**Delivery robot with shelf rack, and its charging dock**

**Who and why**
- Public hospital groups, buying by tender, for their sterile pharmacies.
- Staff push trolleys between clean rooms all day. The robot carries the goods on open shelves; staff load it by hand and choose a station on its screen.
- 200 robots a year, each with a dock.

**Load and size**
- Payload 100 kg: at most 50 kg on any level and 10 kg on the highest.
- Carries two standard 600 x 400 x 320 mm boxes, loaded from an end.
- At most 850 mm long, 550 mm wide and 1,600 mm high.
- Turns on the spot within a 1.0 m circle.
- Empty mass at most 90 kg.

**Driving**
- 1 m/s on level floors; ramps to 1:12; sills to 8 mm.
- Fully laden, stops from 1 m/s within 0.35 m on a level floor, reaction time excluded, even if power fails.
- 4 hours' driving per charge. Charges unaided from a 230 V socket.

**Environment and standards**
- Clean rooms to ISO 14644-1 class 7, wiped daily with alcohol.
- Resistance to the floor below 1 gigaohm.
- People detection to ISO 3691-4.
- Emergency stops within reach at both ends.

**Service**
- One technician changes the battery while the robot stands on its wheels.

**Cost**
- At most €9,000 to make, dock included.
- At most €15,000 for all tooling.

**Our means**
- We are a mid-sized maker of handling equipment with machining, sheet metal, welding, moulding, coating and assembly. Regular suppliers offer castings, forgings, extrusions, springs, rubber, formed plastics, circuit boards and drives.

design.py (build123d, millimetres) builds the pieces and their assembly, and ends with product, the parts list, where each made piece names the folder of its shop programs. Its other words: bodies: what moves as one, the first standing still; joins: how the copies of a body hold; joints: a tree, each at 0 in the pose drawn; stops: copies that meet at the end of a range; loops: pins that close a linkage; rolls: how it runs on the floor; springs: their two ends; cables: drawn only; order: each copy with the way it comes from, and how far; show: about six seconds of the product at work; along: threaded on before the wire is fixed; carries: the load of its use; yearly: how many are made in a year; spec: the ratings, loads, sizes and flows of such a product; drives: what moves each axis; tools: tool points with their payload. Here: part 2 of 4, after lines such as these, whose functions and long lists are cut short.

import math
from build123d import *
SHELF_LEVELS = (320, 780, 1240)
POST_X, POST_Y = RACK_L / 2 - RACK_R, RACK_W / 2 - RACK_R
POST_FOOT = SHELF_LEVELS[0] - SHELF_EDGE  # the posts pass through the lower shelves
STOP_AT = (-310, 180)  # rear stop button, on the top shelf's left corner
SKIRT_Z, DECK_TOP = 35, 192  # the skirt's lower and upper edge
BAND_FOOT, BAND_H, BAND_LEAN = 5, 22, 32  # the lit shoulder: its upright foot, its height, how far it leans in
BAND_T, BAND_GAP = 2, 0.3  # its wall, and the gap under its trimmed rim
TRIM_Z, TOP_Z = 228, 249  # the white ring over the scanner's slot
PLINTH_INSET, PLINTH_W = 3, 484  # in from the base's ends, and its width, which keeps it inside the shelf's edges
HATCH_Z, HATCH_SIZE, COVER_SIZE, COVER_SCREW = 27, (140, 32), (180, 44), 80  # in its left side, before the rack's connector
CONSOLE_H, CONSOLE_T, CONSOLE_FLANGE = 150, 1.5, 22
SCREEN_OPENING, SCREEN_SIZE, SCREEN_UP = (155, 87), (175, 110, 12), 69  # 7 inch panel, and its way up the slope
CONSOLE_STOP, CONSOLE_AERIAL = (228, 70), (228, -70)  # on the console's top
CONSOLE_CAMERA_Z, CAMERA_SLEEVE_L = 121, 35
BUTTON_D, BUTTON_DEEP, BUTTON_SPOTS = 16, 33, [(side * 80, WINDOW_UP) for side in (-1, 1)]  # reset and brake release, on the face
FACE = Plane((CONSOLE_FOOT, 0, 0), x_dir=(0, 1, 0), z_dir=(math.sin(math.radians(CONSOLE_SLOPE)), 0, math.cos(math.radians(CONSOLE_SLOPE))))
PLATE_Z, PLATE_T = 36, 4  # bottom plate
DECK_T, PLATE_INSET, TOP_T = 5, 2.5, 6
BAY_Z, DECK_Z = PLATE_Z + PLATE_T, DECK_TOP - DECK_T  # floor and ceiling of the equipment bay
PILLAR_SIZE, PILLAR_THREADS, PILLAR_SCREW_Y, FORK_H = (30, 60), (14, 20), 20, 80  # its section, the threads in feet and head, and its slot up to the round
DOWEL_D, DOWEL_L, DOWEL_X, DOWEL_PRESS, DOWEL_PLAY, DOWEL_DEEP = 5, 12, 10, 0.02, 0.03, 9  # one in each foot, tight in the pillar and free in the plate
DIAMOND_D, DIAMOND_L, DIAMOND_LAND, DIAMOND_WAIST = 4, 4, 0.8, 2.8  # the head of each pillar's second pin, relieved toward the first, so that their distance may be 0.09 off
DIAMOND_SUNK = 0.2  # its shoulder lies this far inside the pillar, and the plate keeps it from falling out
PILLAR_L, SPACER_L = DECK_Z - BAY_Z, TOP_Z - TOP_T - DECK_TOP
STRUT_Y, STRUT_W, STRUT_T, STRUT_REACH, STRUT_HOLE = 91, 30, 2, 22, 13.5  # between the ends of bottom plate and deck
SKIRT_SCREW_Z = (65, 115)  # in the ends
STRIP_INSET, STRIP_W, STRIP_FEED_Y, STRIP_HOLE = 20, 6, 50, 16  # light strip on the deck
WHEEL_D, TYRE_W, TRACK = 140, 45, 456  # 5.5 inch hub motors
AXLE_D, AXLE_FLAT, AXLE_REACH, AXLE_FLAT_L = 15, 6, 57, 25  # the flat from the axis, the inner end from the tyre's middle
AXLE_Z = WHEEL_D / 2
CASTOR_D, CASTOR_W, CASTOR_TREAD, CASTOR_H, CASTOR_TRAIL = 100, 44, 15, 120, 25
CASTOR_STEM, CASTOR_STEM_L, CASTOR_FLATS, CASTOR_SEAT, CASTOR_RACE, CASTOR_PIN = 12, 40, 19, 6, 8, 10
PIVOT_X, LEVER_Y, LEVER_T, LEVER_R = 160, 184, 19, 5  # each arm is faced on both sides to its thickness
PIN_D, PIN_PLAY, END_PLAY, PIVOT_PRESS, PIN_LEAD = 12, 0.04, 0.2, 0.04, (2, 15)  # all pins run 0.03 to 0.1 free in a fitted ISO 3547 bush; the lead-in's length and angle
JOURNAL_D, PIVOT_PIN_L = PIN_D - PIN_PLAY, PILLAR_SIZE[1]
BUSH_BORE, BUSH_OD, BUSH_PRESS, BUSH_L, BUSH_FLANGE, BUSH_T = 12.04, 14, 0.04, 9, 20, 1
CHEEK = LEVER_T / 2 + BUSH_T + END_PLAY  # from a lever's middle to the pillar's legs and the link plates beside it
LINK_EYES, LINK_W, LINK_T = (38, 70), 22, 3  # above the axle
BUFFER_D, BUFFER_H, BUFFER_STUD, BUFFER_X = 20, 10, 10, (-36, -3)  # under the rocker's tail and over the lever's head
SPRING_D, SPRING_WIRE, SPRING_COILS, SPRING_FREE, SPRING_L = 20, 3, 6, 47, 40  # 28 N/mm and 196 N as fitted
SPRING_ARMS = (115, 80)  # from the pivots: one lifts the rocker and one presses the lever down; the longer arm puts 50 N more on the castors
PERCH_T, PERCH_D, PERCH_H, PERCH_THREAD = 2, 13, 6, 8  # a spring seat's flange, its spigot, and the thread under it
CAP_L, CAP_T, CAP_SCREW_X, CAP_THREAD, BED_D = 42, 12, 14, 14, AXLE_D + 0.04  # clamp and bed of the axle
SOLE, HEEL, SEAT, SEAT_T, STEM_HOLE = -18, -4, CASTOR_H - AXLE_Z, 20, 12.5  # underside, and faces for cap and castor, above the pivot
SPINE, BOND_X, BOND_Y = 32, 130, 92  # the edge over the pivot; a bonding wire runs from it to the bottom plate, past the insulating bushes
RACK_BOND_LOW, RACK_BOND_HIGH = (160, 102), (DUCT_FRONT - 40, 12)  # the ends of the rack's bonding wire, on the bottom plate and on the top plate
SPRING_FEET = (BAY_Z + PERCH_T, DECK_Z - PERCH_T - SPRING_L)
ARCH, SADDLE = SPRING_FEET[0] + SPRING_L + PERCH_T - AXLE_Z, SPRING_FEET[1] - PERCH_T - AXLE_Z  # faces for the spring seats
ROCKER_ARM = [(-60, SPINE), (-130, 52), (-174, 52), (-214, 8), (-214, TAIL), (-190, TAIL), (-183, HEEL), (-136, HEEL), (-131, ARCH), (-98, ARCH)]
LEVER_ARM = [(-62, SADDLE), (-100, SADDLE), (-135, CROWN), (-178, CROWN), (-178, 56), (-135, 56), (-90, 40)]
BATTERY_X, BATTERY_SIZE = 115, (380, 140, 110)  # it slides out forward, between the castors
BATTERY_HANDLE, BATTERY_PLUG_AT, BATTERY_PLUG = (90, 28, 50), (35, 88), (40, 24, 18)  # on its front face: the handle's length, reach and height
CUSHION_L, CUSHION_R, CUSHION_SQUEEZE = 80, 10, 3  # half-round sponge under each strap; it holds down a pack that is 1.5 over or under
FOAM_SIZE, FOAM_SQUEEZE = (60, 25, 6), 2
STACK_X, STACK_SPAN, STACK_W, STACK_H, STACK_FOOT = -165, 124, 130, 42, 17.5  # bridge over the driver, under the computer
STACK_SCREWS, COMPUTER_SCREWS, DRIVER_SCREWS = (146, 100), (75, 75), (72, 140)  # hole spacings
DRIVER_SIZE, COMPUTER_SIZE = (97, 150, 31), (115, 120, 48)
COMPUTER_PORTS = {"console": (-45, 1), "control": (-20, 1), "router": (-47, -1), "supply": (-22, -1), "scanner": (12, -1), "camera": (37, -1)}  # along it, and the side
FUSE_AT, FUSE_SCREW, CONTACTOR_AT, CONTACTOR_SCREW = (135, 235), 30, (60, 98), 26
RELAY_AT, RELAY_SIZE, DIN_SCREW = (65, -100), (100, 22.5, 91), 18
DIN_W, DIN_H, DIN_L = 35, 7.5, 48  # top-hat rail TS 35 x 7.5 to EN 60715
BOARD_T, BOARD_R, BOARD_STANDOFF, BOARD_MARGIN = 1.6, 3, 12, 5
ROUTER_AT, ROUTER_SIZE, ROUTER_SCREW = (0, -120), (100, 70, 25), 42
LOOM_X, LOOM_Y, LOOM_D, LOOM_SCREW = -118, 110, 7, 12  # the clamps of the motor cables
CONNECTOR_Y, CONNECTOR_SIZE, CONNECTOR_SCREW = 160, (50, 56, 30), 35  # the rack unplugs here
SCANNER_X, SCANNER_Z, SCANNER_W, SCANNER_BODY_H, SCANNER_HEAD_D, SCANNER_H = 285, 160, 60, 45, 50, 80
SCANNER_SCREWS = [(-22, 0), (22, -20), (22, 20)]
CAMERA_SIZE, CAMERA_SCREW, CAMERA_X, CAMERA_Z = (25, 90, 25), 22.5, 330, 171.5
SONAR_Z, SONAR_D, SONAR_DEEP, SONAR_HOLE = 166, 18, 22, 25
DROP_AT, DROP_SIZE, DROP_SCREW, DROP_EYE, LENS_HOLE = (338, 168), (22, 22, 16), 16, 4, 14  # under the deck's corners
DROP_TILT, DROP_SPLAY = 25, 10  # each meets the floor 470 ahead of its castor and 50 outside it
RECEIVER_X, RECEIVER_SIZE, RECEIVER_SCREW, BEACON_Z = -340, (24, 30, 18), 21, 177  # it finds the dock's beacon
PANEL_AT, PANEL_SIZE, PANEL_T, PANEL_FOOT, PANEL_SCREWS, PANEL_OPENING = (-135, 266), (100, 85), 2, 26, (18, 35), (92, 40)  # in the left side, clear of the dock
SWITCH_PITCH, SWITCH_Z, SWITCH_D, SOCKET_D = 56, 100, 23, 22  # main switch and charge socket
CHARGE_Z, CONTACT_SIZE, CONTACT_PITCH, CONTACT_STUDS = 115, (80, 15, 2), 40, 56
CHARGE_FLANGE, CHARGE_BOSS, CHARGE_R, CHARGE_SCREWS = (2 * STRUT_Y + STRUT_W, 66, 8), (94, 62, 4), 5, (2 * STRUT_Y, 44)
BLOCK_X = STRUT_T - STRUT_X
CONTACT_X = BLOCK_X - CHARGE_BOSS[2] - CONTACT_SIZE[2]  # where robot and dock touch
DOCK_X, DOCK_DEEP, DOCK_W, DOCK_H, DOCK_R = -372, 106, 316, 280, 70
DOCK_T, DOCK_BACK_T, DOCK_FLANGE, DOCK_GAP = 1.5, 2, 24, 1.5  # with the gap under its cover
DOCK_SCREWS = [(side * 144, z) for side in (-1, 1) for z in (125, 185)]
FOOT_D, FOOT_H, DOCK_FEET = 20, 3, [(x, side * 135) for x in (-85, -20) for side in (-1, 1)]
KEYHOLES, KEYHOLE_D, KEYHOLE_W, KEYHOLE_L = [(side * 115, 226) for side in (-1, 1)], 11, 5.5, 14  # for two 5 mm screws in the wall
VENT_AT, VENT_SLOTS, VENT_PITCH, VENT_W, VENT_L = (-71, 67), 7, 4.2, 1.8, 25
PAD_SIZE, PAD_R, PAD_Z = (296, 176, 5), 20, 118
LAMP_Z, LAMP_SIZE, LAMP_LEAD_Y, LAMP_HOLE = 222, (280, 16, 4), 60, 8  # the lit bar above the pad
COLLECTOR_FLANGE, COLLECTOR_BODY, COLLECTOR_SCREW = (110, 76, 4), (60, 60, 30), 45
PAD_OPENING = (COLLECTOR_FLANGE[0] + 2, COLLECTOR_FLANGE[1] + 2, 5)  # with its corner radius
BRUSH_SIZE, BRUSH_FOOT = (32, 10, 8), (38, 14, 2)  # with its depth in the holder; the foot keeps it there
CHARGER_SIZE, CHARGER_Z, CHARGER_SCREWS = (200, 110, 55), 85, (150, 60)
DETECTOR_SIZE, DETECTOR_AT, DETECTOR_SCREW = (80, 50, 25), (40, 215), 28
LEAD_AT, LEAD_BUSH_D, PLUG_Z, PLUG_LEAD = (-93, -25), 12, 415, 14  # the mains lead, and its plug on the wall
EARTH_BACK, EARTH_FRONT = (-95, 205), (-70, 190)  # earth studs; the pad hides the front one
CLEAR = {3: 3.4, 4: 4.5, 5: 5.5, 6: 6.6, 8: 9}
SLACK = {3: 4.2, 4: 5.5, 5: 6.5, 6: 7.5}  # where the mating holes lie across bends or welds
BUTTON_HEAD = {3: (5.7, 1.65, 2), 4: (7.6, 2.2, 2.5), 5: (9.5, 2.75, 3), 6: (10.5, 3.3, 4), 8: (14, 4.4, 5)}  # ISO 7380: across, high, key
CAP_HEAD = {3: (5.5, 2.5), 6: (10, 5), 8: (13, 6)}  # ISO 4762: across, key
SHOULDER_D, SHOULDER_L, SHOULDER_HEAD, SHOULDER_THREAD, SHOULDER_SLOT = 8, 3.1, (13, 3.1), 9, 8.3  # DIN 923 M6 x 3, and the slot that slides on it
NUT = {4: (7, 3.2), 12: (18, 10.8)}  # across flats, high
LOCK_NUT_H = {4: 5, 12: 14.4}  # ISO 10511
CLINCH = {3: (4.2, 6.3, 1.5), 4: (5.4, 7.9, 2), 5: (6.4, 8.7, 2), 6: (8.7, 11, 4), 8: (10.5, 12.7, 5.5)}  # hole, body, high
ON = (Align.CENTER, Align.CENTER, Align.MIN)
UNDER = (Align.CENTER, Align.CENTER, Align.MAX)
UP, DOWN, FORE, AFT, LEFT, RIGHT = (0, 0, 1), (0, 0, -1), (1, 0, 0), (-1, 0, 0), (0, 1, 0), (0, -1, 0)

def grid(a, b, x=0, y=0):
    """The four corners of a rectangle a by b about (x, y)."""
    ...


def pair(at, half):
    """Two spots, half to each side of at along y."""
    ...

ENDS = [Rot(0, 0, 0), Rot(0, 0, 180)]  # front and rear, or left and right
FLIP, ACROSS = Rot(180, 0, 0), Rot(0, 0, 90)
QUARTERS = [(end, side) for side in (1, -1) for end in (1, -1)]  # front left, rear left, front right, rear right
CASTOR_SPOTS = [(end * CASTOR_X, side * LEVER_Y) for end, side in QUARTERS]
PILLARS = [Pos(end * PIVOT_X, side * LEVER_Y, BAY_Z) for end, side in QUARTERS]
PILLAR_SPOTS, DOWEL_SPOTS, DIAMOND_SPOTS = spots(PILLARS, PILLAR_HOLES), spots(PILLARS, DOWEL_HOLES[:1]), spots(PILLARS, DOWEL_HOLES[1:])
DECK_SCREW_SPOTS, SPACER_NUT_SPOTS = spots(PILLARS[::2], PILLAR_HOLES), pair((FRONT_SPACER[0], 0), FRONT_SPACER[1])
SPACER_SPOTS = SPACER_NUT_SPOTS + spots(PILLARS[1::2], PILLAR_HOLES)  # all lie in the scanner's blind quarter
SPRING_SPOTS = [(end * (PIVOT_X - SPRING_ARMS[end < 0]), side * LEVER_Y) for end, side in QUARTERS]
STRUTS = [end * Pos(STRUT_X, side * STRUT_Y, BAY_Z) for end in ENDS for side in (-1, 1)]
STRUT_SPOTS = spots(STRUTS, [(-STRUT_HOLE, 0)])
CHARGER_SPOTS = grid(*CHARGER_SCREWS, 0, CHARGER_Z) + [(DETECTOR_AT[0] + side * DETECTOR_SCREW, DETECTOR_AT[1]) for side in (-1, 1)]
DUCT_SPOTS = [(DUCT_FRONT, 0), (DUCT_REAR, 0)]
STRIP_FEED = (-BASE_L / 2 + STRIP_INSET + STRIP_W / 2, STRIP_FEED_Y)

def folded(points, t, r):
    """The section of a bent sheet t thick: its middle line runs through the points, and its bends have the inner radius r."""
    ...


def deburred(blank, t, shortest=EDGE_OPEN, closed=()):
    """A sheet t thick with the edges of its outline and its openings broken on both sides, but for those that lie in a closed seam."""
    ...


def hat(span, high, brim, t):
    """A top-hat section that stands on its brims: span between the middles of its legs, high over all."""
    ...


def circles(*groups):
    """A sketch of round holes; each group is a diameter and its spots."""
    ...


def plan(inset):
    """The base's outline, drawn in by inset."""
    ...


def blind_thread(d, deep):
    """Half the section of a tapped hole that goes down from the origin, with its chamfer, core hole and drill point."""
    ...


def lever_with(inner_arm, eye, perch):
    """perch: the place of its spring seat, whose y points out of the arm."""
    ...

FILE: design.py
def make_rocker():
    with BuildPart() as rocker:
        add(lever_with(ROCKER_ARM, LINK_EYES[0], Pos(-SPRING_ARMS[0], ARCH) * FLIP))
        with BuildSketch():
            with Locations((-PIVOT_X, -AXLE_D / 2)):  # the axle's bed, open below
                SlotCenterToCenter(AXLE_D, BED_D, rotation=90)
        extrude(amount=LEVER_T, both=True, mode=Mode.SUBTRACT)
        for x in (-PIVOT_X - CAP_SCREW_X, -PIVOT_X + CAP_SCREW_X):
            revolve(Pos(x, HEEL) * FLIP * blind_thread(6, CAP_THREAD), Axis((x, 0, 0), LEFT), mode=Mode.SUBTRACT)
        bond = Pos(BOND_X - PIVOT_X, SPINE)
        revolve(bond * blind_thread(4, PERCH_THREAD), Axis(bond.position, LEFT), mode=Mode.SUBTRACT)
    return rocker.part


def make_castor_lever():
    return lever_with(LEVER_ARM, LINK_EYES[1], Pos(-SPRING_ARMS[1], SADDLE))


def make_pivot_pin():
    """Ground from hardened shafting. It is pressed through its arm until it lies flush with the pillar, and turns in the pillar's bushes."""
    r, (lead, angle) = JOURNAL_D / 2, PIN_LEAD
    tip, end = r - lead * math.tan(math.radians(angle)), PIVOT_PIN_L / 2
    return turned((0, -end), (tip, -end), (r, lead - end), (r, end - lead), (tip, end), (0, end))


def make_suspension_spring():
    return ring(SPRING_D / 2 - SPRING_WIRE, SPRING_D / 2, 0, SPRING_L)


def make_spring_seat():
    """Centres a spring's end, and keeps it from chafing the metal."""
    with BuildPart() as seat:
        Cylinder(PERCH_D / 2, PERCH_H, align=ON)
        chamfer(seat.edges().group_by(Axis.Z)[-1], 1)
        Cylinder(SPRING_D / 2, PERCH_T, align=ON)
        Hole(CLEAR[4] / 2)
    return seat.part


def make_link_plate():
    pitch = LINK_EYES[1] - LINK_EYES[0]
    with BuildPart() as plate:
        with BuildSketch():
            SlotCenterToCenter(pitch, LINK_W, rotation=90)
            with GridLocations(0, pitch, 1, 2):
                Circle(CLEAR[6] / 2, mode=Mode.SUBTRACT)
        extrude(amount=LINK_T)
    return plate.part


def make_link_pin():
    """Tapped through; the link plates are screwed fast to its ends."""
    with BuildPart() as pin:
        Cylinder(JOURNAL_D / 2, 2 * CHEEK)
        chamfer(pin.edges().filter_by(GeomType.CIRCLE), 0.5)
        Hole(3)
    return pin.part


def make_clamp_cap():
    """Is drawn up against the axle's flat, and so takes the motor's torque; its screws are reached through the bottom plate."""
    with BuildPart() as cap:
        with BuildSketch():
            RectangleRounded(CAP_L, LEVER_T, 3)
            with GridLocations(2 * CAP_SCREW_X, 0, 2, 1):
                Circle(CLEAR[6] / 2, mode=Mode.SUBTRACT)
        extrude(amount=-CAP_T)
    return cap.part


# ---------------------------------------------------------------- Dock: the origin is on the floor under the middle of its front

def dock_outline(inset, low):
    with BuildSketch() as outline:
        with Locations((0, low)):
            Rectangle(DOCK_W - 2 * inset, DOCK_H - inset - low, align=(Align.CENTER, Align.MIN))
        fillet(outline.vertices().group_by(Axis.Y)[-1], DOCK_R - inset)
    return outline.sketch


def dock_cover_as_cut():
    t, back = DOCK_T, DOCK_BACK_T - DOCK_DEEP
    y, z, low, high = (DOCK_W - t) / 2, DOCK_H - t / 2, DOCK_SCREWS[0][1] - 12, DOCK_SCREWS[1][1] + 12
    with BuildPart() as cover:
        extrude(Plane.YZ * folded([(-y, DOCK_GAP), (-y, z), (y, z), (y, DOCK_GAP)], t, DOCK_R - t), amount=-back, dir=AFT)
        with Locations((back, 0, (low + high) / 2)):  # reliefs beside the flanges that the back is screwed to
            Box(6 * t, DOCK_W + 2, high - low + 2 * t, mode=Mode.SUBTRACT)
        for side in (-1, 1):
            extrude(Plane.XY.offset(low) * folded([(back + t / 2, side * (y - DOCK_FLANGE)), (back + t / 2, side * y), (back + 10, side * y)], t, t), amount=high - low, dir=UP)
        extrude(Plane.YZ.offset(back) * circles((CLINCH[4][0], DOCK_SCREWS)), amount=t, mode=Mode.SUBTRACT)
        with BuildSketch(Plane.XZ):  # vents: three rhombs of slots that make a hexagon
            with Locations(VENT_AT):
                with PolarLocations(0, 3, 90):
                    for k in range(VENT_SLOTS):
                        with Locations(Vector(VENT_L / 2 + 3.7, 0) + Vector(3.4 + k * VENT_PITCH, 0).rotate(Axis.Z, 120)):
                            SlotOverall(VENT_L, VENT_W)
        extrude(amount=DOCK_W, both=True, mode=Mode.SUBTRACT)
        with Locations((*LEAD_AT, DOCK_H)):
            Hole(LEAD_BUSH_D / 2, 2 * t)
    return cover.part


def make_dock_cover():
    return deburred(dock_cover_as_cut(), DOCK_T)


def make_dock_front():
    with BuildPart() as front:
        with BuildSketch(Plane.YZ):
            add(dock_outline(DOCK_T + 0.05, DOCK_GAP))
            with Locations((0, CHARGE_Z)):
                RectangleRounded(COLLECTOR_BODY[0] + 2, COLLECTOR_BODY[1] + 2, 2, mode=Mode.SUBTRACT)
                with GridLocations(2 * COLLECTOR_SCREW, 0, 2, 1):
                    Circle(CLINCH[4][0] / 2, mode=Mode.SUBTRACT)
            add(circles((4, [EARTH_FRONT]), (SONAR_D + 0.4, [(0, BEACON_Z)]), (LAMP_HOLE, [(LAMP_LEAD_Y, LAMP_Z)])), mode=Mode.SUBTRACT)
        extrude(amount=-DOCK_T)
    return front.part


def dock_back_as_cut():
    """The back and the floor in one angle. It stands on rubber feet, and its keyholes drop over two screws in the wall"""
    t, x, floor = DOCK_BACK_T, DOCK_BACK_T / 2 - DOCK_DEEP, FOOT_H + DOCK_BACK_T / 2
    with BuildPart() as back:
        with BuildSketch(Plane.YZ.offset(-DOCK_DEEP)):
            add(dock_outline(0.5, FOOT_H + 3 * t))
            with Locations(*KEYHOLES):
                Circle(KEYHOLE_D / 2, mode=Mode.SUBTRACT)
                with Locations((0, KEYHOLE_L / 2)):
                    SlotCenterToCenter(KEYHOLE_L, KEYHOLE_W, rotation=90, mode=Mode.SUBTRACT)
        extrude(amount=t)
        extrude(Plane.XZ * folded([(x, 20), (x, floor), (-2 * DOCK_T, floor)], t, t), amount=DOCK_W / 2 - 4, both=True)
        holes = circles((SLACK[4], DOCK_SCREWS), (CLEAR[4], CHARGER_SPOTS), (4, [EARTH_BACK]))
        extrude(Plane.YZ.offset(-DOCK_DEEP) * holes, amount=t, mode=Mode.SUBTRACT)
    return back.part


def make_dock_back():
    return deburred(dock_back_as_cut(), DOCK_BACK_T)


def make_dock_pad():
    with BuildPart() as pad:
        with BuildSketch():
            RectangleRounded(*PAD_SIZE[:2], PAD_R)
            with Locations((0, CHARGE_Z - PAD_Z)):
                RectangleRounded(*PAD_OPENING, mode=Mode.SUBTRACT)
            add(circles((SONAR_HOLE, [(0, BEACON_Z - PAD_Z)])), mode=Mode.SUBTRACT)
        extrude(amount=PAD_SIZE[2])
    return pad.part


# ---------------------------------------------------------------- Hub motor, bought whole: z runs outward from the tyre's middle

RIM_R, MAGNET_R, STATOR_R, STACK_HALF, TEETH, POLES = 59, 55, 51.4, 15, 27, 30
TOOTH_W, SLOT_R, SLOT_MOUTH, SLOT_LINER = 5, (34.5, 49.5), 2, 0.2  # parallel teeth; each slot opens to the air gap
BEARING_R, BEARING_W, BEARING_SEATS, SHOULDER_R = 16, 9, (-25, 11), 9.5  # two 6002-2RS
COVER_Z, WEB_Z = (-23.5, -20.5), (20, 22.5)  # the two side walls
BRAKE_R, LINING_R, ARMATURE_Z, AIR_GAP, BRAKE_END = 52, 33, (24, 28), 0.2, 39
COIL_R, COIL_FLOOR, POCKET_FLOOR, BRAKE_PIN_AT = (28, 45), 34.5, 37, 48.5  # the pockets are those of the springs and pins
COIL_LEAD_D, COIL_LEAD_Z = 2.5, 31.5  # the way of the coil's leads into the hollow axle
CIRCLIP_Z, CIRCLIP_ROOM, GROOVE_D, GROOVE_W = 36, 24, 14.3, 1.1  # the brake's recess and the axle's groove for a DIN 471 ring 15 x 1
CIRCLIP_T, CIRCLIP_B, CIRCLIP_GAP = 1, 2.2, 3.3
BRAKE_SPRINGS, BRAKE_SPRING_AT = 6, 20  # 100 N each; at a friction of 0.4 on the lining's mean radius of 42 they give 10 N m


def turned(*profile):
    """A round piece from half its section, as radius and height."""
    with BuildPart() as piece:
        with BuildSketch(Plane.XZ):
            Polygon(*profile, align=None)
        revolve(axis=Axis.Z)
    return piece.part


def ring(inner, outer, low, high):
    return turned((inner, low), (outer, low), (outer, high), (inner, high))


def make_motor_axle():
    inner, outer = BEARING_SEATS[0] + BEARING_W, BEARING_SEATS[1]
    with BuildPart() as axle:
        add(ring(0, AXLE_D / 2, -AXLE_REACH, BRAKE_END))
        chamfer(axle.edges().filter_by(GeomType.CIRCLE), 0.5)
        add(ring(0, SHOULDER_R, inner, outer))
        with Locations((0, -AXLE_FLAT, -AXLE_REACH), (0, -AXLE_FLAT, ARMATURE_Z[1] + AIR_GAP)):  # flats for the clamp cap and the brake
            Box(AXLE_D, AXLE_D, AXLE_FLAT_L, align=(Align.CENTER, Align.MAX, Align.MIN), mode=Mode.SUBTRACT)
        Hole(4)  # the cable's way
        extrude(Plane.XZ * circles((5, [(0, inner + 3)]), (COIL_LEAD_D, [(0, COIL_LEAD_Z)])), amount=-AXLE_D, mode=Mode.SUBTRACT)
        add(ring(GROOVE_D / 2, AXLE_D, CIRCLIP_Z + CIRCLIP_T - GROOVE_W, CIRCLIP_Z + CIRCLIP_T), mode=Mode.SUBTRACT)
    return axle.part


def stator_slots(inset):
    """The room between the teeth, drawn in by inset."""
    with BuildSketch() as slots:
        Circle(SLOT_R[1] - inset)
        Circle(SLOT_R[0] + inset, mode=Mode.SUBTRACT)
        with PolarLocations(STATOR_R, TEETH):
            Rectangle(STATOR_R, TOOTH_W + 2 * inset, mode=Mode.SUBTRACT)
    return slots.sketch


def make_motor_stator():
    with BuildPart() as stator:
        with BuildSketch():
            Circle(STATOR_R)
            add(stator_slots(0), mode=Mode.SUBTRACT)
            with PolarLocations(STATOR_R, TEETH, 180 / TEETH):
                Rectangle(SLOT_R[1] - SLOT_R[0], SLOT_MOUTH, mode=Mode.SUBTRACT)
            Circle(30, mode=Mode.SUBTRACT)
        extrude(amount=STACK_HALF, both=True)
        add(turned((SHOULDER_R, -6), (13, -6), (13, -2), (31, -2), (31, 2), (13, 2), (13, 6), (SHOULDER_R, 6)))
        with PolarLocations(21, 6):
            Hole(5)
    return stator.part


def make_motor_windings():
    with BuildPart() as windings:
        extrude(stator_slots(SLOT_LINER), amount=STACK_HALF + 3, both=True)
        for low in (STACK_HALF, -STACK_HALF - 4):  # end turns
            add(ring(SLOT_R[0], STATOR_R - 2, low, low + 4))
    return windings.part


def make_motor_encoder():
    return ring(SHOULDER_R, 28, -8.5, -6)


def make_motor_magnets():
    with BuildPart() as magnets:
        with BuildSketch():
            Circle(MAGNET_R)
            Circle(STATOR_R + 0.6, mode=Mode.SUBTRACT)
            with PolarLocations(STATOR_R + 1, POLES):
                Rectangle(4, 1.2, mode=Mode.SUBTRACT)
        extrude(amount=STACK_HALF, both=True)
    return magnets.part


def make_motor_shell():
    seat, (inside, outside) = BEARING_SEATS[1], WEB_Z
    return turned((MAGNET_R, COVER_Z[1]), (RIM_R, COVER_Z[1]), (RIM_R, outside), (13.5, outside), (13.5, inside), (BEARING_R, inside), (BEARING_R, seat), (20, seat), (22, inside), (MAGNET_R, inside))


def make_motor_cover():
    seat, (outside, inside) = BEARING_SEATS[0], COVER_Z
    with BuildPart() as cover:
        add(turned((13.5, seat - 5), (20, seat - 5), (24, outside), (RIM_R, outside), (RIM_R, inside), (22, inside), (20, seat + BEARING_W), (BEARING_R, seat + BEARING_W), (BEARING_R, seat), (13.5, seat)))
        with Locations((0, 0, outside)):
            with PolarLocations(RIM_R - 4, 6):
                Cylinder(3, 0.5, align=ON, mode=Mode.SUBTRACT)  # sunk screw heads
    return cover.part


def make_brake_magnet():
    """Sits on the axle's outer flat, between its step and a circlip. Its springs press the armature on the lining whenever its coil has no current; it is drawn so."""
    face = ARMATURE_Z[1] + AIR_GAP
    with BuildPart() as magnet:
        with BuildSketch(Plane.XY.offset(face)):
            Circle(BRAKE_R)
            Circle(AXLE_D / 2, mode=Mode.SUBTRACT)
            with Locations((0, -AXLE_FLAT)):
                Rectangle(AXLE_D, AXLE_D, align=(Align.CENTER, Align.MAX))
        extrude(amount=BRAKE_END - face)
        add(ring(*COIL_R, face, COIL_FLOOR), mode=Mode.SUBTRACT)
        for at, count, r in ((BRAKE_SPRING_AT, BRAKE_SPRINGS, 3.7), (BRAKE_PIN_AT, 3, 2.05)):
            with PolarLocations(at, count):
                Cylinder(r, POCKET_FLOOR, align=ON, mode=Mode.SUBTRACT)
        add(ring(0, CIRCLIP_ROOM / 2, CIRCLIP_Z, BRAKE_END), mode=Mode.SUBTRACT)
        extrude(Plane.XZ * circles((COIL_LEAD_D, [(0, COIL_LEAD_Z)])), amount=-BRAKE_R, mode=Mode.SUBTRACT)
    return magnet.part


def make_brake_circlip():
    """Takes the thrust of the brake's springs; its lugs are left off"""
    with BuildPart() as circlip:
        add(ring(GROOVE_D / 2, GROOVE_D / 2 + CIRCLIP_B, CIRCLIP_Z, CIRCLIP_Z + CIRCLIP_T))
        Box(CIRCLIP_GAP, AXLE_D, BRAKE_END, align=(Align.CENTER, Align.MAX, Align.MIN), mode=Mode.SUBTRACT)
    return circlip.part


def make_brake_coil():
    return ring(*COIL_R, ARMATURE_Z[1] + 0.5, COIL_FLOOR)


def make_brake_spring():
    return ring(2.1, 3.5, ARMATURE_Z[1], POCKET_FLOOR)


def make_brake_armature():
    with BuildPart() as armature:
        add(ring(12, BRAKE_R, *ARMATURE_Z))
        with Locations((0, 0, ARMATURE_Z[1])):
            with PolarLocations(BRAKE_PIN_AT, 3):
                Cylinder(2, 7, align=ON)  # these pins hand the torque to the magnet
    return armature.part


def make_brake_lining():
    return ring(LINING_R, BRAKE_R - 1, WEB_Z[1], ARMATURE_Z[0])


def make_brake_cap():
    r, top = BRAKE_R + 1, BRAKE_END + 0.8
    return turned((r, WEB_Z[1]), (r + 1.5, WEB_Z[1]), (r + 1.5, top), (r + 0.3, top + 1.2), (0, top + 1.2), (0, top), (r, top))


def make_motor_seal():
    """Its lip is drawn as it stands before the axle spreads it."""
    return ring(AXLE_D / 2 - 0.7, 13.5, BEARING_SEATS[0] - 5, BEARING_SEATS[0] - 1)


def make_motor_inner_ring():
    return ring(AXLE_D / 2, 10.2, 0, BEARING_W)


def make_motor_outer_ring():
    return ring(10.25, BEARING_R, 0, BEARING_W)


def make_tyre():
    with BuildPart() as tyre:
        add(ring(RIM_R, WHEEL_D / 2, -TYRE_W / 2, TYRE_W / 2))
        fillet(tyre.edges().filter_by(GeomType.CIRCLE).group_by(SortBy.RADIUS)[-1], 5)
        for z in (-8, 6):  # tread grooves
            add(ring(WHEEL_D / 2 - 1.5, WHEEL_D, z, z + 2), mode=Mode.SUBTRACT)
    return tyre.part


# ---------------------------------------------------------------- Castor, bought whole: z = 0 is the shoulder under its stem

CASTOR_AXLE = (CASTOR_TRAIL, 0, CASTOR_D / 2 - CASTOR_H)
CASTOR_PIN_L = CASTOR_SEAT + CASTOR_RACE + CASTOR_D * 0.45


def make_castor_mount():
    with BuildPart() as mount:
        with BuildSketch():
            RegularPolygon(CASTOR_FLATS / 2, 6, major_radius=False)
        extrude(amount=-CASTOR_SEAT)
        add(ring(0, 20, -CASTOR_SEAT - CASTOR_RACE, -CASTOR_SEAT))  # ball race
        Cylinder(CASTOR_PIN / 2, CASTOR_PIN_L, align=UNDER)
        Cylinder(CASTOR_STEM / 2, CASTOR_STEM_L, align=ON)
        chamfer(mount.edges().group_by(Axis.Z)[-1], 1)
    return mount.part


def make_castor_hood():
    gap, axle = CASTOR_W - 2 * CASTOR_TREAD, Location(CASTOR_AXLE, (90, 0, 0))
    with BuildPart() as hood:
        with BuildSketch(Plane.XZ):
            with Locations((CASTOR_TRAIL, CASTOR_AXLE[2])):
                Circle(CASTOR_D / 2 + 3)
                Rectangle(3 * CASTOR_D, 3 * CASTOR_D, rotation=35, align=(Align.CENTER, Align.MAX), mode=Mode.SUBTRACT)
        extrude(amount=CASTOR_W / 2 - 0.5, both=True)
        fillet(hood.edges().filter_by(GeomType.CIRCLE), 1.5)
        with Locations((0, 0, -CASTOR_SEAT - CASTOR_RACE - 0.2)):
            Cylinder(gap / 2 + 1.5, CASTOR_D / 2, align=UNDER)
        with Locations(axle):
            Cylinder(CASTOR_D * 0.3, gap)
            with Locations((0, 0, (CASTOR_W + gap) / 4), (0, 0, -(CASTOR_W + gap) / 4)):
                Cylinder(CASTOR_D / 2 + 1, CASTOR_TREAD, mode=Mode.SUBTRACT)
            Cylinder(3, CASTOR_W - 8)
        Cylinder(CASTOR_PIN / 2 + 0.1, 2 * (CASTOR_PIN_L + 0.2), mode=Mode.SUBTRACT)
    return hood.part

def make_castor_wheel():
    inner, outer, r = CASTOR_W / 2 - CASTOR_TREAD + 0.3, CASTOR_W / 2, CASTOR_D / 2
    with BuildPart() as wheel:
        add(turned((3.1, inner), (r, inner), (r, outer), (r - 10, outer), (r - 10, outer - 1.5), (9, outer - 1.5), (9, outer), (0, outer), (0, outer - 3.9), (3.1, outer - 3.9)))
        fillet(wheel.edges().filter_by(GeomType.CIRCLE).group_by(SortBy.RADIUS)[-1], 2.5)
    return wheel.part


# ---------------------------------------------------------------- Bought electrics: z = 0 is the face that each is mounted by

EAR_T, PLUG_L = 4, 10
FUSE_H, FUSE_STUD, FUSE_TAP, CONTACTOR_H, CONTACTOR_STUD, CONTACTOR_COIL = 22, 17, (-7, 11), 65, 9, (-13, 0, 58)
DRIVER_TERMINALS, DRIVER_WIRE_Z = {"motor": 16, "minus": -2, "plus": -14, "stop": 4, "bus": -6, "logic": -16}, 16
RELAY_TERMINALS = {"supply": -42, "stop": -28, "coil": -8, "loop": 12, "control": 27, "field": 42}
LUG_T, LUG_L = 0.8, 13
PALM_W, PALM_T, PALM_HOLE, BARREL_D, BARREL_X = 8, 1.6, 4.3, 4.2, (7, 14)  # the bonding wires' tube lugs
STOP_DEEP, STOP_BLOCK, STOP_RISE, STOP_TRAVEL = 19, 29.5, 39, 5
BUTTON_HEAD_H, BUTTON_CAP, BUTTON_TRAVEL, BUTTON_THREAD, BUTTON_TAB, BUTTON_NUT_Z = 2, 12, 2.5, 15, 7, (-5, -2)


def case(size, r=3, ear=0, d=4, taps=()):
    """A boxed unit, with a screw ear at ear to each side along y, or with tapped holes underneath."""
    with BuildPart() as unit:
        with BuildSketch():
            RectangleRounded(size[0], size[1], r)
        extrude(amount=size[2])
        chamfer(unit.edges().group_by(Axis.Z)[-1], 1)
        if ear:
            with BuildSketch():
                SlotCenterToCenter(2 * ear, 12, rotation=90)
                with Locations(*pair((0, 0), ear)):
                    Circle(CLEAR[d] / 2, mode=Mode.SUBTRACT)
            extrude(amount=EAR_T)
        if taps:
            extrude(circles((d, taps)), amount=8, mode=Mode.SUBTRACT)
    return unit.part


def plug_nose(play):
    """The battery plug's section; its cut corner keys it."""
    with BuildSketch() as nose:
        Rectangle(BATTERY_PLUG[0] - 6 + 2 * play, BATTERY_PLUG[1] - 6 + 2 * play)
        chamfer(nose.vertices().group_by(Axis.X)[0].sort_by(Axis.Y)[0], 5)
    return nose.sketch


def make_battery():
    front, (long, reach, high) = BATTERY_SIZE[0] / 2, BATTERY_HANDLE
    with BuildPart() as battery:
        Box(*BATTERY_SIZE, align=ON)
        fillet(battery.edges(), 5)
        extrude(Plane.XY.offset(high) * folded([(front, -long / 2), (front + reach, -long / 2), (front + reach, long / 2), (front, long / 2)], 5, 5), amount=6, both=True)
        extrude(Plane.YZ.offset(front) * Pos(*BATTERY_PLUG_AT) * plug_nose(0.1), amount=-PLUG_L, mode=Mode.SUBTRACT)  # socket, with shrouded contacts
    return battery.part


def make_battery_plug():
    with BuildPart() as plug:
        add(case(BATTERY_PLUG))
        extrude(plug_nose(0), amount=-PLUG_L)
    return plug.part


def make_foam_strip():
    with BuildPart() as foam:
        Box(*FOAM_SIZE, align=ON)
    return foam.part


def make_battery_cushion():
    """Lies across the battery's way, so that its round leads the battery in."""
    with BuildPart() as cushion:
        with BuildSketch(Plane.XZ):
            Circle(CUSHION_R)
            Rectangle(2 * CUSHION_R, CUSHION_R, align=(Align.CENTER, Align.MAX), mode=Mode.INTERSECT)
        extrude(amount=CUSHION_L / 2, both=True)
    return cushion.part


def make_motor_driver():
    l, w, h = DRIVER_SIZE
    with BuildPart() as driver:
        Box(l, w, EAR_T, align=ON)
        with Locations(*grid(*DRIVER_SCREWS)):
            Hole(CLEAR[4] / 2)
        add(case((l, w - 22, h)))
        with Locations((0, 0, DRIVER_WIRE_Z)):  # plug-in terminals at both ends
            Box(46, w - 2, 14)
        with Locations((0, 0, h)):
            with GridLocations(9, 0, 9, 1):
                Box(5, w, 8, mode=Mode.SUBTRACT)
    return driver.part


def make_computer():
    l, w, h = COMPUTER_SIZE
    with BuildPart() as computer:
        add(case(COMPUTER_SIZE, 5, taps=grid(*COMPUTER_SCREWS)))
        with Locations((0, 0, h)):  # cooling fins
            with GridLocations(7, 0, 14, 1):
                Box(4, w, 18, mode=Mode.SUBTRACT)
        with Locations(*[(x, side * (w + PLUG_L) / 2, h / 2) for x, side in COMPUTER_PORTS.values()]):
            Box(15, PLUG_L, 9)
    return computer.part


def make_fuse_holder():
    with BuildPart() as holder:
        add(case((24, 50, FUSE_H - 4), ear=FUSE_SCREW))
        extrude(circles((8, pair((0, 0), FUSE_STUD) + [FUSE_TAP])), amount=FUSE_H)
    return holder.part


def make_contactor():
    with BuildPart() as contactor:
        add(case((40, 40, CONTACTOR_COIL[2]), 19, CONTACTOR_SCREW))
        extrude(circles((9, pair((0, 0), CONTACTOR_STUD))), amount=CONTACTOR_H)
    return contactor.part


def make_din_rail():
    with BuildPart() as rail:
        extrude(Pos(0, 0, DIN_H) * Rot(180, 0, 0) * (Plane.XZ * hat(DIN_W - 9, DIN_H, 4.5, 1)), amount=DIN_L / 2, both=True)
        with Locations(*pair((0, 0), DIN_SCREW)):
            Hole(CLEAR[4] / 2)
    return rail.part


def make_safety_relay():
    l, w, h = RELAY_SIZE
    with BuildPart() as relay:
        with Locations((0, 0, -4)):
            add(case((l, w, h + 4), 1.5))
        Box(DIN_W + 0.2, w, 1.1, align=UNDER, mode=Mode.SUBTRACT)  # its foot clips over the rail's lips
        Box(DIN_W - 1.2, w, 4, align=UNDER, mode=Mode.SUBTRACT)
    return relay.part


def make_router():
    return case(ROUTER_SIZE, 4, ROUTER_SCREW)


def make_rack_connector():
    with BuildPart() as connector:
        add(case(CONNECTOR_SIZE, 4, CONNECTOR_SCREW))
        with Locations((6, 0, CONNECTOR_SIZE[2])):  # where plug and socket part
            Box(1, CONNECTOR_SIZE[1], 4, mode=Mode.SUBTRACT)
    return connector.part


def make_scanner():
    with BuildPart() as scanner:
        add(case((SCANNER_W, SCANNER_W, SCANNER_BODY_H), 8, d=3, taps=SCANNER_SCREWS))
        add(turned((0, SCANNER_BODY_H), (SCANNER_HEAD_D / 2, SCANNER_BODY_H), (SCANNER_HEAD_D / 2, 53), (SCANNER_HEAD_D / 2 - 3, 71), (SCANNER_HEAD_D / 2 - 2, 71), (SCANNER_HEAD_D / 2 - 3, SCANNER_H), (0, SCANNER_H)))
    return scanner.part


def make_depth_camera():
    deep, wide, high = CAMERA_SIZE
    with BuildPart() as camera:
        add(case((wide, high, deep), 11, d=3, taps=[(-CAMERA_SCREW, 0), (CAMERA_SCREW, 0)]))
        extrude(Plane.XY.offset(deep) * circles((9, [(-30, 0), (-12, 0), (18, 0), (32, 0)])), amount=-1, mode=Mode.SUBTRACT)  # lenses
    return camera.part


def make_drop_sensor():
    """Hangs under the deck; it looks along x, and tilted away from the deck."""
    with BuildPart() as sensor:
        add(case(DROP_SIZE, 2, DROP_SCREW, 3))
        with Locations(Pos(0, 0, DROP_EYE) * Rot(0, 90 - DROP_TILT, 0) * Pos(0, 0, 11)):
            Box(*[2 * side for side in DROP_SIZE], align=ON, mode=Mode.SUBTRACT)
            Hole(4, 1)  # lens
    return sensor.part


def make_dock_receiver():
    with BuildPart() as receiver:
        add(case(RECEIVER_SIZE, 2, RECEIVER_SCREW, 3))
        extrude(Plane.YZ.offset(RECEIVER_SIZE[0] / 2) * circles((10, [(0, DECK_Z - BEACON_Z)])), amount=5)  # lens
    return receiver.part


def make_barrel_sensor():
    """The M18 case of a sonar, and of the dock's beacon."""
    return turned((0, -SONAR_DEEP), (SONAR_D / 2, -SONAR_DEEP), (SONAR_D / 2, 0), (11.5, 0), (11, 2), (7.5, 2), (7.5, 1.5), (0, 1.5))


def make_charge_socket():
    with BuildPart() as socket:
        add(turned((0, -SONAR_DEEP), (SOCKET_D / 2, -SONAR_DEEP), (SOCKET_D / 2, 0), (13.5, 0), (13, 2), (9.5, 2), (9.5, -12), (8, -12), (8, 0), (0, 0)))
        with PolarLocations(4, 3):
            Hole(1.2, 10)
    return socket.part


def make_switch_body():
    r = SWITCH_D / 2 - 0.15
    with BuildPart() as body:
        add(turned((0, -17), (r, -17), (r, 0), (13, 0), (12.4, 2.2), (9.8, 2.2), (9.8, -4), (0, -4)))
        with BuildSketch(Plane.XZ):  # sprung wings that snap behind the panel
            Polygon((r - 1, -PANEL_T), (r + 0.7, -PANEL_T), (r - 0.2, -16), (r - 1, -16), align=None)
            mirror(about=Plane.YZ)
        extrude(amount=2.5, both=True)
        with Locations((0, -3.5, -17), (0, 3.5, -17)):
            Box(6.3, 0.8, 8, align=UNDER)
    return body.part


def make_switch_rocker():
    with BuildPart() as rocker:
        add(ring(0, 9.6, -4, 4.4))
        with Locations(Pos(0, 0, 2.6) * Rot(10, 0, 0)):
            Box(30, 30, 10, align=ON, mode=Mode.SUBTRACT)
    return rocker.part


def make_stop_body():
    return turned((0, -13), (11, -13), (11, 0), (14.75, 0), (14.75, 10), (13.75, 11), (9.2, 11), (9.2, 5), (0, 5))


def make_stop_head():
    with BuildPart() as head:
        add(ring(0, 20, STOP_RISE - 19, STOP_RISE))
        fillet(head.edges().group_by(Axis.Z)[-1], 9.5)
        add(ring(0, 9, 5 + STOP_TRAVEL, STOP_RISE - 19))
    return head.part


def make_stop_contacts():
    """A flat block, which stays behind the top shelf's edge."""
    with BuildPart() as contacts:
        with Locations((0, 0, -STOP_DEEP)):
            Box(STOP_BLOCK, STOP_BLOCK, STOP_DEEP - 13, align=ON)
            with GridLocations(18, 18, 2, 2):
                Hole(3, 1)  # terminal screws
    return contacts.part


def make_button_body():
    r, top, back, well = BUTTON_D / 2, BUTTON_HEAD_H, BUTTON_TAB - BUTTON_DEEP, BUTTON_HEAD_H - 2.6 - BUTTON_TRAVEL
    with BuildPart() as body:
        add(turned((0, back), (r - 1, back), (r - 1, -BUTTON_THREAD), (r, -BUTTON_THREAD), (r, 0), (r + 1, 0), (r + 1, top - 0.8), (r + 0.2, top),
                   (BUTTON_CAP / 2 + 0.1, top), (BUTTON_CAP / 2 + 0.1, well), (0, well)))
        with Locations((0, 0, back)):
            with GridLocations(4, 0, 3, 1):
                Box(0.5, 2.8, BUTTON_TAB, align=UNDER)
    return body.part


def make_button_cap():
    with BuildPart() as cap:
        add(ring(0, BUTTON_CAP / 2, BUTTON_HEAD_H - BUTTON_TRAVEL, BUTTON_HEAD_H + 0.3))
        fillet(cap.edges().filter_by(GeomType.CIRCLE).sort_by(Axis.Z)[-1], 0.25)
    return cap.part


def make_button_nut():
    with BuildPart() as piece:
        with BuildSketch(Plane.XY.offset(BUTTON_NUT_Z[0])):
            RegularPolygon(BUTTON_D / 2 + 1, 6, major_radius=False)
            Circle(BUTTON_D / 2 + 0.04, mode=Mode.SUBTRACT)
        extrude(amount=BUTTON_NUT_Z[1] - BUTTON_NUT_Z[0])
    return piece.part


def make_touchscreen():
    with BuildPart() as screen:
        Box(*SCREEN_SIZE[:2], 5, align=UNDER)
        Box(SCREEN_SIZE[0] - 10, SCREEN_SIZE[1] - 30, SCREEN_SIZE[2], align=UNDER)  # its controller, hub and amplifier
    return screen.part


def make_speaker():
    return turned((0, -5.5), (8.5, -5.5), (8.5, -3.5), (16.7, -3.5), (17.1, -1.2), (20, -1.2), (20, 0), (17.4, 0), (6, -2.4), (0, -1))


def make_aerial():
    with BuildPart() as aerial:
        add(turned((0, -11), (3, -11), (3, 0), (6, 0), (6, 8), (4.5, 38), (0, 38)))
        fillet(aerial.edges().group_by(Axis.Z)[-1], 3)
    return aerial.part


def make_light_strip():
    """Side-bending strip that runs round the deck; its two ends leave a gap for the lead."""
    with BuildPart() as strip:
        with BuildSketch():
            add(plan(STRIP_INSET))
            add(plan(STRIP_INSET + STRIP_W), mode=Mode.SUBTRACT)
            with Locations(STRIP_FEED):
                Rectangle(20, 24, mode=Mode.SUBTRACT)
        extrude(amount=STRIP_W)
    return strip.part


def make_dock_lamp():
    with BuildPart() as lamp:
        with BuildSketch():
            SlotOverall(*LAMP_SIZE[:2])
        extrude(amount=LAMP_SIZE[2])
        fillet(lamp.edges().group_by(Axis.Z)[-1], 2)
    return lamp.part


def make_dock_foot():
    return turned((0, -FOOT_H), (0.42 * FOOT_D, -FOOT_H), (FOOT_D / 2, 0), (0, 0))


def make_collector():
    with BuildPart() as collector:
        add(case(COLLECTOR_FLANGE, 4))
        Box(*COLLECTOR_BODY, align=UNDER)
        with GridLocations(0, CONTACT_PITCH, 1, 2):  # guides of the two brushes
            Box(*BRUSH_SIZE[:2], 2 * BRUSH_SIZE[2], mode=Mode.SUBTRACT)
            with Locations((0, 0, -BRUSH_SIZE[2])):
                Box(*BRUSH_FOOT, align=ON, mode=Mode.SUBTRACT)
        with GridLocations(2 * COLLECTOR_SCREW, 0, 2, 1):
            Hole(CLEAR[4] / 2)
    return collector.part


def make_collector_brush():
    with BuildPart() as brush:
        with Locations((0, 0, -BRUSH_SIZE[2])):
            Box(*BRUSH_SIZE[:2], BRUSH_SIZE[2] + CONTACT_X - DOCK_X, align=ON)
            Box(*BRUSH_FOOT, align=ON)
        chamfer(brush.edges().group_by(Axis.Z)[-1].filter_by(Axis.Y), 3)
    return brush.part


def make_charger():
    with BuildPart() as charger:
        add(case(CHARGER_SIZE, 4, taps=grid(*CHARGER_SCREWS)))
        with Locations((0, 0, CHARGER_SIZE[2])):  # cooling fins
            with GridLocations(12, 0, 15, 1):
                Box(7, CHARGER_SIZE[1], 16, mode=Mode.SUBTRACT)
    return charger.part


def make_dock_controller():
    return case(DETECTOR_SIZE, taps=[(-DETECTOR_SCREW, 0), (DETECTOR_SCREW, 0)])


def make_mains_plug():
    """An angled plug; its pins point along -x, and its lead leaves downward."""
    with BuildPart() as plug:
        with BuildSketch(Plane.YZ):
            RectangleRounded(34, 38, 12)
        extrude(amount=20)
        fillet(plug.edges().group_by(Axis.X)[-1], 7)
        with Locations((PLUG_LEAD, 0, -10)):
            Cone(4.5, 6, 30, align=UNDER)
        with Locations((0, 0, 9), (0, -7, -5), (0, 7, -5)):
            Box(18, 1.5, 6.4, align=(Align.MAX, Align.CENTER, Align.CENTER))
    return plug.part


def snap_bushing(hole, bore, panel):
    r = hole / 2
    return turned((bore / 2, 1.5), (r + 1.5, 1.5), (r + 1.5, 0), (r, 0), (r, -panel), (r + 0.5, -panel), (r - 0.4, -panel - 3), (bore / 2, -panel - 3))


def make_cable_clamp():
    """Grips a motor cable that runs along x; its ear lies toward +y."""
    high, r = DRIVER_WIRE_Z, LOOM_D / 2
    with BuildPart() as clamp:
        with BuildSketch(Plane.YZ):
            Rectangle(2 * r + 4, high, align=(Align.CENTER, Align.MIN))
            Rectangle(LOOM_SCREW + 5, EAR_T, align=Align.MIN)
            with Locations((0, high)):
                Circle(r + 2)
                Circle(r, mode=Mode.SUBTRACT)
        extrude(amount=5, both=True)
        with Locations((0, LOOM_SCREW)):
            Hole(CLEAR[4] / 2)
    return clamp.part


def make_cable_lug():
    """Its barrel points along -y."""
    with BuildPart() as lug:
        with BuildSketch():
            Circle(4)
            Rectangle(3, 8, align=(Align.CENTER, Align.MAX))
            Circle(2.15, mode=Mode.SUBTRACT)
        extrude(amount=LUG_T)
        extrude(Plane.XZ.offset(7) * circles((3.6, [(0, LUG_T / 2)])), amount=LUG_L - 7)
    return lug.part


def make_bond_lug():
    """It lies flat on its face, and its barrel points along x."""
    with BuildPart() as lug:
        with BuildSketch():
            Circle(PALM_W / 2)
            Rectangle(BARREL_X[0], BARREL_D, align=(Align.MIN, Align.CENTER))
            Circle(PALM_HOLE / 2, mode=Mode.SUBTRACT)
        extrude(amount=PALM_T)
        extrude(Plane.YZ.offset(BARREL_X[0]) * circles((BARREL_D, [(0, BARREL_D / 2)])), amount=BARREL_X[1] - BARREL_X[0])
    return lug.part


def make_lead_bush():
    r = LEAD_BUSH_D / 2
    return turned((3, 3), (r + 1.5, 3), (r + 1.5, 0), (r, 0), (r, -DOCK_T), (r + 0.5, -DOCK_T), (r - 0.5, -8), (3, -8))


def make_bush():
    r, end = (BUSH_OD + BUSH_PRESS) / 2, BUSH_T - BUSH_L
    return turned((BUSH_BORE / 2, BUSH_T), (BUSH_FLANGE / 2, BUSH_T), (BUSH_FLANGE / 2, 0), (r, 0), (r, end + 0.8), (r - 0.5, end), (BUSH_BORE / 2, end))


def make_pillar_dowel():
    with BuildPart() as dowel:
        Cylinder(DOWEL_D / 2, DOWEL_L, align=ON)
        chamfer(dowel.edges().filter_by(GeomType.CIRCLE), 0.5)
    return dowel.part


def make_diamond_pin():
    """Its head, at the lower end, is thinner than its shank, and bears on two lands only, which look along y."""
    land, waist = DIAMOND_LAND / 2, DIAMOND_WAIST / 2
    tip = math.sqrt((DIAMOND_D / 2) ** 2 - land ** 2)
    with BuildPart() as pin:
        Cylinder(DIAMOND_D / 2, DIAMOND_L, align=ON)
        with Locations((0, 0, DIAMOND_L)):
            Cylinder(DOWEL_D / 2, DOWEL_L - DIAMOND_L, align=ON)
        rims = pin.edges().filter_by(GeomType.CIRCLE).sort_by(Axis.Z)
        chamfer([rims[0], rims[-1]], 0.5)
        with BuildSketch():
            Polygon((waist, 0), (land, -tip), (DOWEL_D, -tip), (DOWEL_D, tip), (land, tip), align=None)
            mirror(about=Plane.YZ)
        extrude(amount=DIAMOND_L, mode=Mode.SUBTRACT)
    return pin.part


def make_buffer():
    return turned((0, -BUFFER_STUD), (3, -BUFFER_STUD), (3, 0), (BUFFER_D / 2, 0), (BUFFER_D / 2, BUFFER_H), (0, BUFFER_H))


# ---------------------------------------------------------------- Fasteners

SCREWS = {  # standard, thread, length; the diffuser's go in dry, with a nylon patch, and all others with medium threadlocker
    "Pillar screw": ("ISO7380", 8, 16), "Deck screw": ("ISO7380", 8, 20), "Spacer screw": ("ISO4762", 8, 80),
    "Cap screw": ("ISO4762", 6, 25), "Bond screw": ("ISO7380", 4, 8), "Link screw": ("ISO7380", 6, 12), "Spring seat screw": ("ISO7380", 4, 12), "Strut screw": ("ISO7380", 4, 10), "Strut top screw": ("ISO7380", 4, 10),
    "Strap screw": ("ISO7380", 5, 8), "Driver screw": ("ISO7380", 4, 8), "Computer screw": ("ISO7380", 4, 8), "Bracket screw": ("ISO7380", 4, 6),
    "Switchgear screw": ("ISO7380", 4, 8), "Rail screw": ("ISO7380", 4, 6), "Panel screw": ("ISO7380", 4, 6), "Sensor screw": ("ISO7380", 3, 8),
    "Power board screw": ("ISO7380", 3, 6), "Control board screw": ("ISO7380", 3, 6), "Router screw": ("ISO7380", 4, 8),
    "Mount screw": ("ISO7380", 4, 8), "Scanner screw": ("ISO7380", 3, 8), "Camera screw": ("ISO7380", 3, 8),
    "Skirt screw": ("ISO7380", 4, 8), "Charging block screw": ("ISO7380", 4, 10), "Diffuser screw": ("ISO7380", 4, 8),
    "Angle screw": ("ISO7380", 6, 10), "Plinth screw": ("ISO7380", 6, 12), "Hatch screw": ("ISO7380", 4, 6), "Cable clamp screw": ("ISO7380", 4, 8),
    "Console screw": ("ISO7380", 5, 8), "Console back screw": ("ISO7380", 3, 6), "Console camera screw": ("ISO4762", 3, 40),
    "Dock screw": ("ISO7380", 4, 8), "Charger screw": ("ISO7380", 4, 8), "Collector screw": ("ISO7380", 4, 10),
}
CLINCH_NUTS = {"Strut nut": 4, "Skirt nut": 4, "Plinth nut": 6, "Hatch nut": 4, "Console nut": 5, "Console back nut": 3, "Dock nut": 4, "Collector nut": 4}  # those in stainless sheet are of the hardened kind
CLINCH_STUDS = {"Contact stud": (4, 25), "Earth stud": (4, 12)}  # thread, length
BAND_STANDOFF = DECK_T + BAND_H - BAND_T


def screw(standard, d, length):
    if standard == "ISO7380":
        across, top, key = BUTTON_HEAD[d]
        head = [(d / 2, 0), (across / 2, 0), (across / 2, 0.15 * top), (0.45 * across, 0.45 * top), (0.34 * across, 0.8 * top), (0.62 * key, top)]
    else:
        (across, key), top = CAP_HEAD[d], d
        head = [(d / 2, 0), (across / 2, 0), (across / 2, 0.9 * d), (across / 2 - 0.1 * d, d)]
    with BuildPart() as piece:
        add(turned((0, -length), (0.4 * d, -length), (d / 2, 0.1 * d - length), *head, (0, top)))
        with BuildSketch(Plane.XY.offset(top)):
            RegularPolygon(key / 2, 6, major_radius=False)
        extrude(amount=-0.4 * d, mode=Mode.SUBTRACT)
    return piece.part


def make_shoulder_screw():
    r, head, top = SHOULDER_D / 2, SHOULDER_HEAD[0] / 2, SHOULDER_L + SHOULDER_HEAD[1]
    with BuildPart() as piece:
        add(turned((0, -SHOULDER_THREAD), (3, -SHOULDER_THREAD), (3, 0), (r, 0), (r, SHOULDER_L), (head, SHOULDER_L), (head, top), (0, top)))
        with Locations((0, 0, top)):
            Box(2 * head, 1.6, 1.6, align=UNDER, mode=Mode.SUBTRACT)
    return piece.part


def make_thumb_screw():
    """DIN 464 M5 x 8; its knurl is left off"""
    return turned((0, -8), (2.5, -8), (2.5, 0), (5, 0), (5, 7.5), (10, 7.5), (10, 11.5), (0, 11.5))


def nut(d, flats, high):
    with BuildPart() as piece:
        with BuildSketch():
            RegularPolygon(flats / 2, 6, major_radius=False)
            Circle(d / 2, mode=Mode.SUBTRACT)
        extrude(amount=high)
    return piece.part


def lock_nut(d):
    with BuildPart() as piece:
        add(nut(d, *NUT[d]))
        add(ring(d / 2, NUT[d][0] / 2 - 0.25, NUT[d][1], LOCK_NUT_H[d]))
    return piece.part


def stud(d, length):
    """A clinch stud; its head, which is swaged flush into the sheet and holds it there, is left out"""
    return ring(0, d / 2, 0, length)


def clinch_nut(d):
    hole, body, high = CLINCH[d]
    return turned((d / 2, -0.9), (hole / 2, -0.9), (hole / 2, 0), (body / 2, 0), (body / 2, high), (d / 2, high))


# ---------------------------------------------------------------- Where each copy stands

def facing(point, way):
    """The place at point whose z looks along way; where that is level, its y points up."""
    return Location(Plane(point, x_dir=FORE if way[2] else Vector(UP).cross(Vector(way)), z_dir=way))


def on_level(where, z, way=UP):
    return [facing((x, y, z), way) for x, y in where]


def on_wall(where, x, way):
    return [facing((x, y, z), way) for y, z in where]


def each(outer, inner):
    return [a * b for a in outer for b in inner]


def astride(out):
    """The two places that lie out to each side along z, and look away from each other."""
    return [Pos(0, 0, out), FLIP * Pos(0, 0, out)]


MOTORS = each(ENDS, [facing((0, TRACK / 2, AXLE_Z), LEFT)])
CAPS = each(ENDS, [Pos(0, LEVER_Y, AXLE_Z - AXLE_FLAT)])
LEVERS = [facing((end * PIVOT_X, side * LEVER_Y, AXLE_Z), (0, -end, 0)) for end, side in QUARTERS]
EYES = [facing((0, side * LEVER_Y, AXLE_Z + eye), (0, side, 0)) for side in (1, -1) for eye in LINK_EYES]
LINKS = each(each(ENDS, [facing((0, LEVER_Y, AXLE_Z + sum(LINK_EYES) / 2), LEFT)]), astride(CHEEK))
SPRINGS = [Pos(x, y, SPRING_FEET[x < 0]) for x, y in SPRING_SPOTS]
PERCHES = each(each(SPRINGS, [Pos(0, 0, SPRING_L / 2)]), astride(-SPRING_L / 2 - PERCH_T))  # under and over each spring
POSTS = each(ENDS, on_level(pair((POST_X, 0), POST_Y), POST_FOOT))
CASTORS = on_level(CASTOR_SPOTS, CASTOR_H)
CONSOLE, DOCK = Pos(0, 0, SHELF_LEVELS[2]), Pos(DOCK_X, 0)
CONSOLE_INSIDE = CONSOLE * Location(FACE) * Pos(0, 0, -CONSOLE_T)
STOPS = [CONSOLE * Pos(*STOP_AT), CONSOLE * Pos(*CONSOLE_STOP, CONSOLE_H)]
BUTTONS = [CONSOLE * Location(FACE) * Pos(*spot) for spot in BUTTON_SPOTS]
SONARS, BEACON = each(STRUTS, [facing((0, 0, SONAR_Z - BAY_Z), FORE)]), facing((DOCK_X, 0, BEACON_Z), FORE)
SKIRT_NUT_SPOTS = [(0, z - BAY_Z) for z in SKIRT_SCREW_Z]
SWITCH, SOCKET = (facing((PANEL_AT[0] + side * SWITCH_PITCH / 2, PANEL_AT[1], SWITCH_Z), LEFT) for side in (1, -1))
HATCH = facing((0, PLINTH_W / 2, TOP_Z + HATCH_Z), LEFT)
STUDS = grid(CONTACT_STUDS, CONTACT_PITCH, 0, CHARGE_Z)
CAMERA_PAIR = [(side * CAMERA_SCREW, CONSOLE_CAMERA_Z) for side in (-1, 1)]
COLLECTOR_PAIR = [(side * COLLECTOR_SCREW, CHARGE_Z) for side in (-1, 1)]
DOCK_OUTSIDE, DOCK_INSIDE = DOCK_X - DOCK_DEEP, DOCK_X - DOCK_DEEP + DOCK_BACK_T
BLOCK_BACK, WALL_X = BLOCK_X + CHARGE_FLANGE[2], DOCK_OUTSIDE - FOOT_H
# Each lug lies between two nuts, metal on metal: two on the charging plates, and one on each earth stud
LUG_NUTS = [facing((BLOCK_BACK, y, z), FORE) * ACROSS for y, z in STUDS[:2]] + [facing((DOCK_INSIDE, *EARTH_BACK), FORE), facing((DOCK_X - DOCK_T, *EARTH_FRONT), AFT)]
LUGS = each(LUG_NUTS, [Pos(0, 0, NUT[4][1])])
BONDS = [Pos(BOND_X, side * y, z) * Rot(0, 0, side * turn) for y, z, turn in ((LEVER_Y, AXLE_Z + SPINE, -90), (BOND_Y, BAY_Z, 90)) for side in (1, -1)]  # on the rockers, then on the plate
RACK_BONDS = [Pos(*RACK_BOND_LOW, BAY_Z), Pos(*RACK_BOND_HIGH, TOP_Z)]
COMPUTER_Z, POWER_Z, CONTROL_Z = BAY_Z + STACK_H, PLATE_Z + BOARD_STANDOFF, TOP_Z - TOP_T + BOARD_STANDOFF
MOTOR_FIXED = ("Motor axle", "Motor stator", "Motor windings", "Motor encoder", "Motor inner ring", "Brake magnet", "Brake coil", "Brake spring", "Brake armature", "Brake circlip")
MOTOR_TURNING = ("Motor shell", "Motor magnets", "Motor cover", "Motor seal", "Motor outer ring", "Brake lining", "Brake cap", "Tyre")


def behind(places, t):
    """The places on the far face of a panel t thick."""
    return each(places, [Pos(0, 0, -t) * FLIP])


PLACES = {
    "Bottom plate": [Pos(0, 0, PLATE_Z)], "Deck": [Pos(0, 0, DECK_Z)], "Top plate": [Pos(0, 0, TOP_Z - TOP_T)], "Trim ring": [Pos(0, 0, TRIM_Z)],
    "Pillar": PILLARS, "Pillar dowel": on_level(DOWEL_SPOTS, PLATE_Z), "Pillar screw": on_level(PILLAR_SPOTS, PLATE_Z, DOWN),
    "Diamond pin": each(on_level(DIAMOND_SPOTS, PLATE_Z + DIAMOND_SUNK), [Rot(0, 0, math.degrees(math.atan2(PILLAR_SCREW_Y, DOWEL_X)))]),
    "Deck screw": on_level(DECK_SCREW_SPOTS, DECK_TOP), "Spacer": on_level(SPACER_SPOTS, DECK_TOP), "Spacer screw": on_level(SPACER_SPOTS, TOP_Z),
    "Spacer nut": on_level(SPACER_NUT_SPOTS, DECK_Z, DOWN), "Cable duct": on_level(DUCT_SPOTS, DECK_TOP),
    "End strut": STRUTS, "Strut nut": each(STRUTS, [Pos(-STRUT_HOLE, 0, STRUT_T), Pos(-STRUT_HOLE, 0, PILLAR_L - STRUT_T) * FLIP]),
    "Strut screw": on_level(STRUT_SPOTS, PLATE_Z, DOWN), "Strut top screw": on_level(STRUT_SPOTS, DECK_TOP),

    "Castor mount": CASTORS, "Castor hood": CASTORS, "Castor wheel": each(CASTORS, [facing(CASTOR_AXLE, LEFT), facing(CASTOR_AXLE, RIGHT)]),
    "Castor nut": on_level(CASTOR_SPOTS, CASTOR_H + SEAT_T),

    **{name: MOTORS for name in MOTOR_FIXED + MOTOR_TURNING},
    **{name: each(MOTORS, [Pos(0, 0, z) for z in BEARING_SEATS]) for name in ("Motor inner ring", "Motor outer ring")},
    "Brake spring": each(MOTORS, PolarLocations(BRAKE_SPRING_AT, BRAKE_SPRINGS).locations),
    "Rocker": LEVERS[::2], "Castor lever": LEVERS[1::2], "Pivot pin": LEVERS,
    "Pivot bush": [facing((end * PIVOT_X, side * LEVER_Y + y, AXLE_Z), way) for end, side in QUARTERS for y, way in ((-CHEEK, LEFT), (CHEEK, RIGHT))],
    "Link plate": LINKS, "Link pin": EYES, "Link bush": each(EYES, astride(LEVER_T / 2)), "Link screw": each(EYES, astride(CHEEK + LINK_T)),
    "Suspension spring": SPRINGS, "Spring seat": PERCHES, "Spring seat screw": each(PERCHES, [Pos(0, 0, PERCH_H)]),
